We keep losing small jobs to installers because we have nothing to hold the odd bits of kit in a network cabinet: modems, routers, little switches and power bricks with no mounting ears. I want a plain fixed shelf that takes one unit of a 19-inch rack. Many of these cabinets are shallow wall boxes with no rear posts, so it can only be held at the front. The kit is up to 380 mm wide, 220 deep and 30 high, and has to sit in the same unit as the shelf. Allow 10 kg in all. The worst case is one box, 200 wide and 150 deep, pushed right to the back. That mustn't leave a lasting bend, or make the shelf touch the units above or below.

The rack is standard: units 44.45 high, M6 cage nuts in columns 465.1 apart, at 6.35 and 38.1 above the unit's lower edge, 450 clear between the posts, and panels up to 482.6 wide. Neighbouring panels are 43.65 high. Customers have the cabinet's own screws and nuts. Don't go deeper than 300, because plugs and cables need the rest. One person should fit or remove it from the front with a screwdriver, without moving the neighbours, so keep it under 1.8 kg. The kit runs warm and often breathes through its base, so at least a tenth of the surface under it should be open. It mustn't slide off sideways, and people will want to tie it down with cable ties or strap 20 wide and 2 thick. Indoor use, in light grey RAL 7035 like the cabinets.

Reckon on 4,000 a year, in lots of a few hundred, at under 10 euros ex works. We're an ordinary sheet-metal and enclosure firm: welding, laser cutting, assembly, brakes, presses, machining, turret punching and painting in house, with plating, castings, extrusions and mouldings from local suppliers.

## Design

**What the front posts have to hold**

With no rear posts, the whole load hangs from four M6 screws. The brief asks for 10 kg, or 98 N. The shelf weighs about 13 N itself.

Depth sets the lever. The kit is 220 deep and the limit is 300. I choose 253.9, which leaves room behind the kit. A shelf of 300 would raise the worst moment by about a quarter and help nobody.

A box 150 deep, against the rear lip and midway across, has its centre 177 mm from the front. The moment is 98 x 0.177 + 13 x 0.127 = 19.0 N m. It presses the tops of the ears against the posts and pulls on the lower screws. Taking the 31.8 mm between screws as a cautious lever, each lower one takes 19.0 / (2 x 0.0318) = about 300 N. The path from the lower screws into the shelf is the real problem.

**Side walls up or down**

A deck with a side wall along each edge makes two cantilever beams. Walls folded down would leave a clean top, but kit 30 high in a unit of 44.45 leaves only about 14 mm for them. Walls folded up can use the whole unit and also stop the kit sliding off sideways, so they go up.

At the ear, the wall joins over a height of 30.9 mm. Its section modulus is 1.5 x 30.9² / 6 = 239 mm³, and half the moment gives 9,500 / 239 = 40 MPa in simple bending. A wall 14 high has a modulus of 49 mm³ and would see nearly 200 MPa.

The moment fades towards the rear, so the wall slopes down between 157 and 189 mm from the front. It stands 33.4 above the deck in front and 18.5 at the tail.

**One blank or several pieces**

Separate ears or brackets, welded or riveted on, would allow thicker metal at the screws. They also add parts, jigs and handling to a shelf that must leave the works under 10 euros. One folded blank needs the fewest joints, so I take that and solve the ears by shape, save for the small welded gussets that a load in a rear corner calls for.

The sheet is 1.5 mm throughout. The same shape in 2 mm would weigh about 1.74 kg, which leaves only 0.06 under the limit for the gussets and the paint. At 1.5 it weighs 1.3 kg.

**Getting the lower screw's pull into the wall**

The lower slots are 6 mm above the ear's lower edge, below the deck. The wall proper starts only at 13 mm, above the corner relief. A flat ear foot would bend over those 7 mm: 300 N x 7 mm on a strip 21 wide and 1.5 thick is about 270 MPa, before any bending at the ear's own fold. So the fold runs the full height of the ear, and the foot keeps a flange reaching 6 mm back from the front face. That makes the foot an angle section.

In the flat blank, this foot lies in the deck's front corner and reaches in to about 210 mm from the centre line. The front lip therefore stops at 207, with a 3 mm punched slot between them. Behind the flange, the relief runs from 6 to 9 mm and ends in the wall with a radius of 1.5.

That round end is the most stressed spot. I estimate about 340 MPa there with 10 kg in a box at the middle of the back, still to be tested. A soft drawing steel could yield at that. I specify structural steel S355 in its cold-forming grade, S355MC, which yields at 355 MPa and folds on a 1.5 inside radius.

**Keeping a 440 mm deck flat**

A plain sheet 254 wide and 1.5 thick has a second moment of 71 mm⁴. Under an even 98 N across 440 mm it would sag by 5 x 98 x 440³ / (384 x 210,000 x 71) = about 7 mm. It needs cross beams.

The deck's top lies 10.5 above the ears' lower edge. That leaves 33.4 above it for kit and 10.5 for stiffening:

- The front lip is 8.5 high. Its strip alone has 1.5 x 8.5³ / 12 = 77 mm⁴, a little more than the plain deck. A lip 10.5 high would be stiffer, but it would end level with the ears. At 10 kg it would sink by up to 0.6, and with the shelf 0.5 low in its slots that is more than the 0.68 to a full-height panel below. The lip is also the grip for fitting.
- The rear lip is 8 high and folds up, because the rear sags most, by about 2.8 at 10 kg. Folded down, it would end near the unit's boundary, and a shallower one would sag more. Folded up, it is as stiff and leaves the deck's underside 9.3 above the boundary. It stands only 6.5 above the deck, and stops kit sliding off the back.
- A bead, 381 x 15 and 3 deep, runs across the deck 24 behind the front. It is pressed down, so the kit still stands on a flat surface.

Behind the last vents, a plain strip 42 wide works with the rear lip. Together they have about 180 mm⁴. If they alone took the 98 N, from a box 200 wide at the middle, they would sag by 98 x (8 x 440³ - 4 x 440 x 200² + 200³) / (384 x 210,000 x 180) = 4.2 mm. The lip's edge would see about 310 MPa, below the steel's 355.

**Air and ties**

Eight long slots, 103 x 10, alternate with nine pairs of short ones, 44 x 10, at a pitch of 21. This leaves webs of 11 between the columns. They start 39 from the front, 5.5 clear of the bead. Behind them, a row of seventeen more short slots keeps the same pitch. Without it the last 112 mm would be closed, and a small switch at the back would stand on plain sheet. Together the slots open about 22,700 mm² of a 111,800 mm² deck, or 20%.

Each wall has a slit of 26 x 3 for strap and five 6 mm holes for cable ties. Ties also pass through the vents.

**Fitting the rack**

The ears are 482.2 wide overall and 43.9 high. The walls measure 443.4 outside, which leaves 3.3 a side between the posts. The slots are 10 x 7, lying level on 465 x 31.8 centres. An M6 screw has 2 mm each way sideways for errors in the posts and folds, and 0.5 up and down.

**Punch, fold and coat**

A blanking die for a sheet of about 508 x 277 is hard to justify: even 20,000 euros spread over two years' output adds 2.50 a shelf. A laser would cut the outline but can't form the bead. A turret punch does both in one setting. One 44 x 10 tool makes the short vents in one hit and the long ones in three, and a 3 mm wide slot is used for the slits and reliefs. The bead has 45 degree flanks and a 2 mm inside radius, to spare the sheet from sharp stretching.

The brake needs reliefs wherever two folds meet. The ears and front lip share a fold line and direction, so they can go in one stroke.

Powder coat gives the RAL 7035. The shelf hangs on the coating line by the ears' upper slots, as a lip 8.5 high has no room for hanging holes.

**Order of work**

Punch the openings, form the bead, part the outline and deburr. Fold the ears and front lip, then the rear lip, then the walls. Weld in the gussets, gauge the slots and coat. There is no part to buy; the screws and cage nuts are the cabinet's.

In the rack, push the shelf in from the front, start all four screws with the lower pair first, centre it and tighten.

**Check against the brief**

- Rack fit: met. 482.2 over the ears, 443.4 between the posts, 43.9 high.
- Depth under 300: met, 253.9.
- Kit 380 x 220 x 30: met, with 440 between the walls and 33.4 above the deck.
- 10 kg at the back, no lasting bend: to be tested with the box midway across; estimated peak 340 MPa against 355, a thin margin that the give of the vented deck may use up. Probably missed with the box in a rear corner, where one ear takes most of the load. Welded steel gussets must bridge the notches and tie the ears' feet to the walls, sized and tested for that corner load; they add weight and a welding step to the cost.
- Clear of the neighbours: met by sums, as long as the ears don't yield; for a box in a rear corner that waits on the gussets. Such a box puts 77% of its load on one side instead of half, so I raise the sag by 1.54. The front lip then sinks by at most 0.6 x (10.5 / 8.5)³ x 1.54 = 1.75. With the shelf 0.5 low in its slots that makes 2.25, and there is 2.68 to a full-height panel below. At the rear, 2.8 x 1.54 = 4.3, plus the strip's whole 4.2 and the 0.5, makes 9.0 of the 9.3 to the boundary. Above, a shelf 0.5 high in its slots still has 0.18 to a full-height panel, and a load only lowers it.
- Open area of a tenth: met over the whole deck, 20%, and under kit 60 deep or more at the very front or back. Missed for a smaller brick at an edge, or for kit under about 100 square in a corner, as the first 39 mm, the last 42 and the 47 beside each wall are plain. That stays open: those strips need vents, and the sag and stress sums must then be redone.
- Held sideways and tied down: met. The slit has 23 mm of straight length for 20 mm strap.
- Under 1.8 kg: met, 1.3 before the gussets.
- Fitted from the front by one person with a screwdriver: met, as all four screws face the front and the body has 3.3 a side between the posts. The gussets must leave that gap free.
- Light grey, for indoor use: met, by powder coat in RAL 7035.
- 4,000 a year in lots: met by turret and brake, with no dedicated blanking die.
- Under 10 euros: not costed. The single main blank, standard punching and absence of bought parts serve it; welding in the gussets works against it. The whole shelf must be priced before release.

As drawn, the shelf has some weak spots. With 10 kg spread over the rear half, or in a box at a rear corner, the notch has no margin left. A hard sideways shove on a loaded shelf would yield it locally. The brief lets heavy kit stand at the back, so the gussets must be sized for these cases too.

The model that follows doesn't have the gussets yet. They hold up its release.

design.py (build123d, millimetres) builds the pieces and their assembly, and ends with product, the parts list, where each made piece names the folder of its shop programs. Its other words: bodies: what moves as one, the first standing still; order: each copy with the way it comes from, and how far; stands: false if it is held, hung or bolted down; mounted: what a wall, door or bench holds; carries: the load of its use; yearly: how many are made in a year; spec: the ratings, loads, sizes and flows of such a product; tools: tool points with their payload.

FILE: design.py
from math import radians, tan

from build123d import *


RATED_KG = 10

# Sheet and folds; the ears' roots carry the whole overhang and set the grade
STEEL = "structural steel S355"  # its cold-forming grade S355MC, which folds at one thickness
T = 1.5
BEND_R = 1.5  # inside radius
FOLD = BEND_R + T
RELIEF = 1  # how far a relief reaches past a fold
CORNER_R = 3

PANEL_W, PANEL_H = 482.2, 43.9
RACK_X, RACK_Z = 465, 31.8
EAR_SLOT_L, EAR_SLOT_W = 10, 7
EAR_RETURN = 6

# Deck and lips; the front lip points down and ends above the ears' lower edge, the rear one points up
BODY_W, DEPTH = 443.4, 253.9  # passes the 450 between the rack's posts
DECK_Z = 10.5  # top of the deck
LIP_L = 414
FRONT_LIP_Z, REAR_LIP_Z = 2, 17  # where they end, so that a loaded shelf stays clear of the unit below

# Side walls: full height at the ears, sloping to a low tail
WALL_END = DEPTH - T
TAIL_Y, TAIL_Z, SLOPE = 189, 29, 25
WALL_HOLE_D, WALL_HOLE_Z, FRONT_HOLE_Y = 6, 22, 21
TAIL_HOLES, TAIL_HOLE_Y, TAIL_HOLE_PITCH = 4, 198, 15
SLIT_L, SLIT_W, SLIT_Y, SLIT_Z = 26, 3, 72, 25

# Vents: pairs of short slots, with a long slot between each two pairs, and a row of short ones at the rear
VENT_W, VENT_LONG, VENT_SHORT = 10, 103, 44
VENT_PAIRS, VENT_PITCH, VENT_Y, REAR_VENT_Y = 9, 42, 90.5, 190

# Stiffening bead, pressed down, with flanks at 45 degrees and rounded edges; sizes at the middle of the sheet
BEAD_L, BEAD_W, BEAD_Y = 381, 15, 24
BEAD_H, BEAD_R = 3, 2  # depth and inside radius, which stretch the steel by an eighth

WALL_FOOT = DECK_Z + BEND_R  # where the wall's fold ends
EAR_ROOT = BODY_W / 2 + BEND_R  # where the ear's fold ends
RELIEF_W = SLIT_W  # one punch cuts slits and reliefs
NOTCH_Y = EAR_RETURN + RELIEF_W
RELIEF_X, RELIEF_Y, RELIEF_Z = (LIP_L + RELIEF_W) / 2, NOTCH_Y - RELIEF_W / 2, WALL_FOOT + RELIEF
SLOPE_Y = TAIL_Y - (PANEL_H - TAIL_Z) / tan(radians(SLOPE))
WALL_HOLES_Y = [FRONT_HOLE_Y] + [TAIL_HOLE_Y + i * TAIL_HOLE_PITCH for i in range(TAIL_HOLES)]


def folded(plane, *points, radius=BEND_R):
    """The section of the sheet, folded along a middle line."""
    with BuildSketch(plane) as section:
        with BuildLine():
            FilletPolyline(*points, radius=radius + T / 2)
        trace(line_width=T)
    return section.sketch


def make_shelf():
    wall_x, deck_z = (BODY_W - T) / 2, DECK_Z - T / 2  # middle of the sheet
    with BuildPart() as shelf:
        # Right half of the deck, with its wall
        section = folded(Plane.XZ.offset(-EAR_RETURN), (0, deck_z), (wall_x, deck_z), (wall_x, PANEL_H))
        extrude(section, amount=WALL_END - EAR_RETURN, dir=(0, 1, 0))
        with BuildSketch(Plane.YZ):
            Polygon((SLOPE_Y, PANEL_H), (TAIL_Y, TAIL_Z), (DEPTH, TAIL_Z), (DEPTH, PANEL_H), align=None)
            with Locations([(y, WALL_HOLE_Z) for y in WALL_HOLES_Y]):
                Circle(WALL_HOLE_D / 2)
            with Locations((SLIT_Y, SLIT_Z)):
                SlotOverall(SLIT_L, SLIT_W)
        extrude(amount=BODY_W, mode=Mode.SUBTRACT)
        fillet(shelf.edges().filter_by(Axis.X).group_by(Axis.Y)[-1].sort_by(Axis.Z)[-1], CORNER_R)

        # Ear, folded over its whole height
        section = folded(Plane.XY, (wall_x, EAR_RETURN), (wall_x, T / 2), (PANEL_W / 2, T / 2))
        extrude(section, amount=PANEL_H, dir=(0, 0, 1))
        fillet(shelf.edges().filter_by(Axis.Y).group_by(Axis.X)[-1], CORNER_R)
        with BuildSketch(Plane.XZ), Locations((RACK_X / 2, PANEL_H / 2)), GridLocations(0, RACK_Z, 1, 2):
            SlotOverall(EAR_SLOT_L, EAR_SLOT_W)
        extrude(amount=-T, mode=Mode.SUBTRACT)

        # Front and rear lips
        with BuildSketch(), Locations((0, DEPTH - FOLD)):
            Rectangle(LIP_L / 2, FOLD, align=Align.MIN)
        extrude(amount=DECK_Z, mode=Mode.SUBTRACT)
        for root, y, z in (NOTCH_Y, T / 2, FRONT_LIP_Z), (DEPTH - FOLD - RELIEF, DEPTH - T / 2, REAR_LIP_Z):
            extrude(folded(Plane.YZ, (root, deck_z), (y, deck_z), (y, z)), amount=LIP_L / 2, dir=(1, 0, 0))

        # Reliefs at the lips' ends; the front one runs on behind the ear's flange and ends round in the wall
        with BuildSketch():
            for y, reach in (0, NOTCH_Y), (DEPTH, FOLD + RELIEF):
                with Locations((RELIEF_X, y)):
                    SlotOverall(2 * reach, RELIEF_W, rotation=90)
        extrude(amount=DECK_Z, mode=Mode.SUBTRACT)
        with BuildSketch(Plane.YZ.offset(RELIEF_X)), Locations((RELIEF_Y, 0)):
            SlotOverall(2 * RELIEF_Z, RELIEF_W, rotation=90)
        extrude(amount=BODY_W, mode=Mode.SUBTRACT)

        # Bead, set into the deck: half its section makes the straight run and the round end
        run, rim = (BEAD_L - BEAD_W) / 2, BEAD_W / 2 + BEAD_R
        with BuildSketch(), Locations((0, BEAD_Y)):
            SlotCenterToCenter(2 * run, 2 * rim)
        extrude(amount=DECK_Z, mode=Mode.SUBTRACT)
        across = Plane.YZ.shift_origin((0, BEAD_Y, deck_z))
        section = folded(across, (0, -BEAD_H), (BEAD_W / 2 - BEAD_H, -BEAD_H), (BEAD_W / 2, 0), (rim, 0), radius=BEAD_R)
        extrude(section + mirror(section, Plane.XZ.offset(-BEAD_Y), mode=Mode.PRIVATE), amount=run, dir=(1, 0, 0))
        revolve(Pos(run, 0) * section, Axis((run, BEAD_Y, 0), (0, 0, -1)), 180)
        mirror(about=Plane.YZ)

        # Vents
        with BuildSketch(), Locations((0, VENT_Y)):
            with GridLocations(VENT_PITCH, VENT_LONG - VENT_SHORT, VENT_PAIRS, 2):
                SlotOverall(VENT_SHORT, VENT_W, rotation=90)
            with GridLocations(VENT_PITCH, 0, VENT_PAIRS - 1, 1):
                SlotOverall(VENT_LONG, VENT_W, rotation=90)
        extrude(amount=DECK_Z, mode=Mode.SUBTRACT)
        with BuildSketch(), Locations((0, REAR_VENT_Y)), GridLocations(VENT_PITCH / 2, 0, 2 * VENT_PAIRS - 1, 1):
            SlotOverall(VENT_SHORT, VENT_W, rotation=90)
        extrude(amount=DECK_Z, mode=Mode.SUBTRACT)
    return shelf.part


if __name__ == "__main__":
    assembly = Compound(children=[
        Location((0, 0, 0)) * make_shelf(),  # Shelf-1
    ])

product = {
    "name": "1U cantilever rack shelf",
    "yearly": 4000,
    "pieces": {"Shelf": {"folder": "shelf", "material": STEEL, "finish": "#d7d7d7 paint"}},  # powder coat, light grey RAL 7035
    "bodies": {"shelf": ["Shelf-1"]},
    "order": [{"put": ["Shelf-1"]}],
    "stands": False,
    "mounted": ["Shelf-1"],  # only its two ears are held, by the rack's four M6 screws and cage nuts
    "carries": [{"on": ["Shelf-1"], "newtons": round(RATED_KG * 9.81)}],
    "spec": {
        "size": [PANEL_W, DEPTH, PANEL_H],
        "grams": 1300,  # without packing
        "rated_kg": RATED_KG,
        "mates": [["Shelf-1", "rack 19 1U"]],
        "swap": {"pull": [0, -1, 0], "grip": "Shelf-1", "tools": True},  # held by its front lip, with the rack's screws out
    },
}
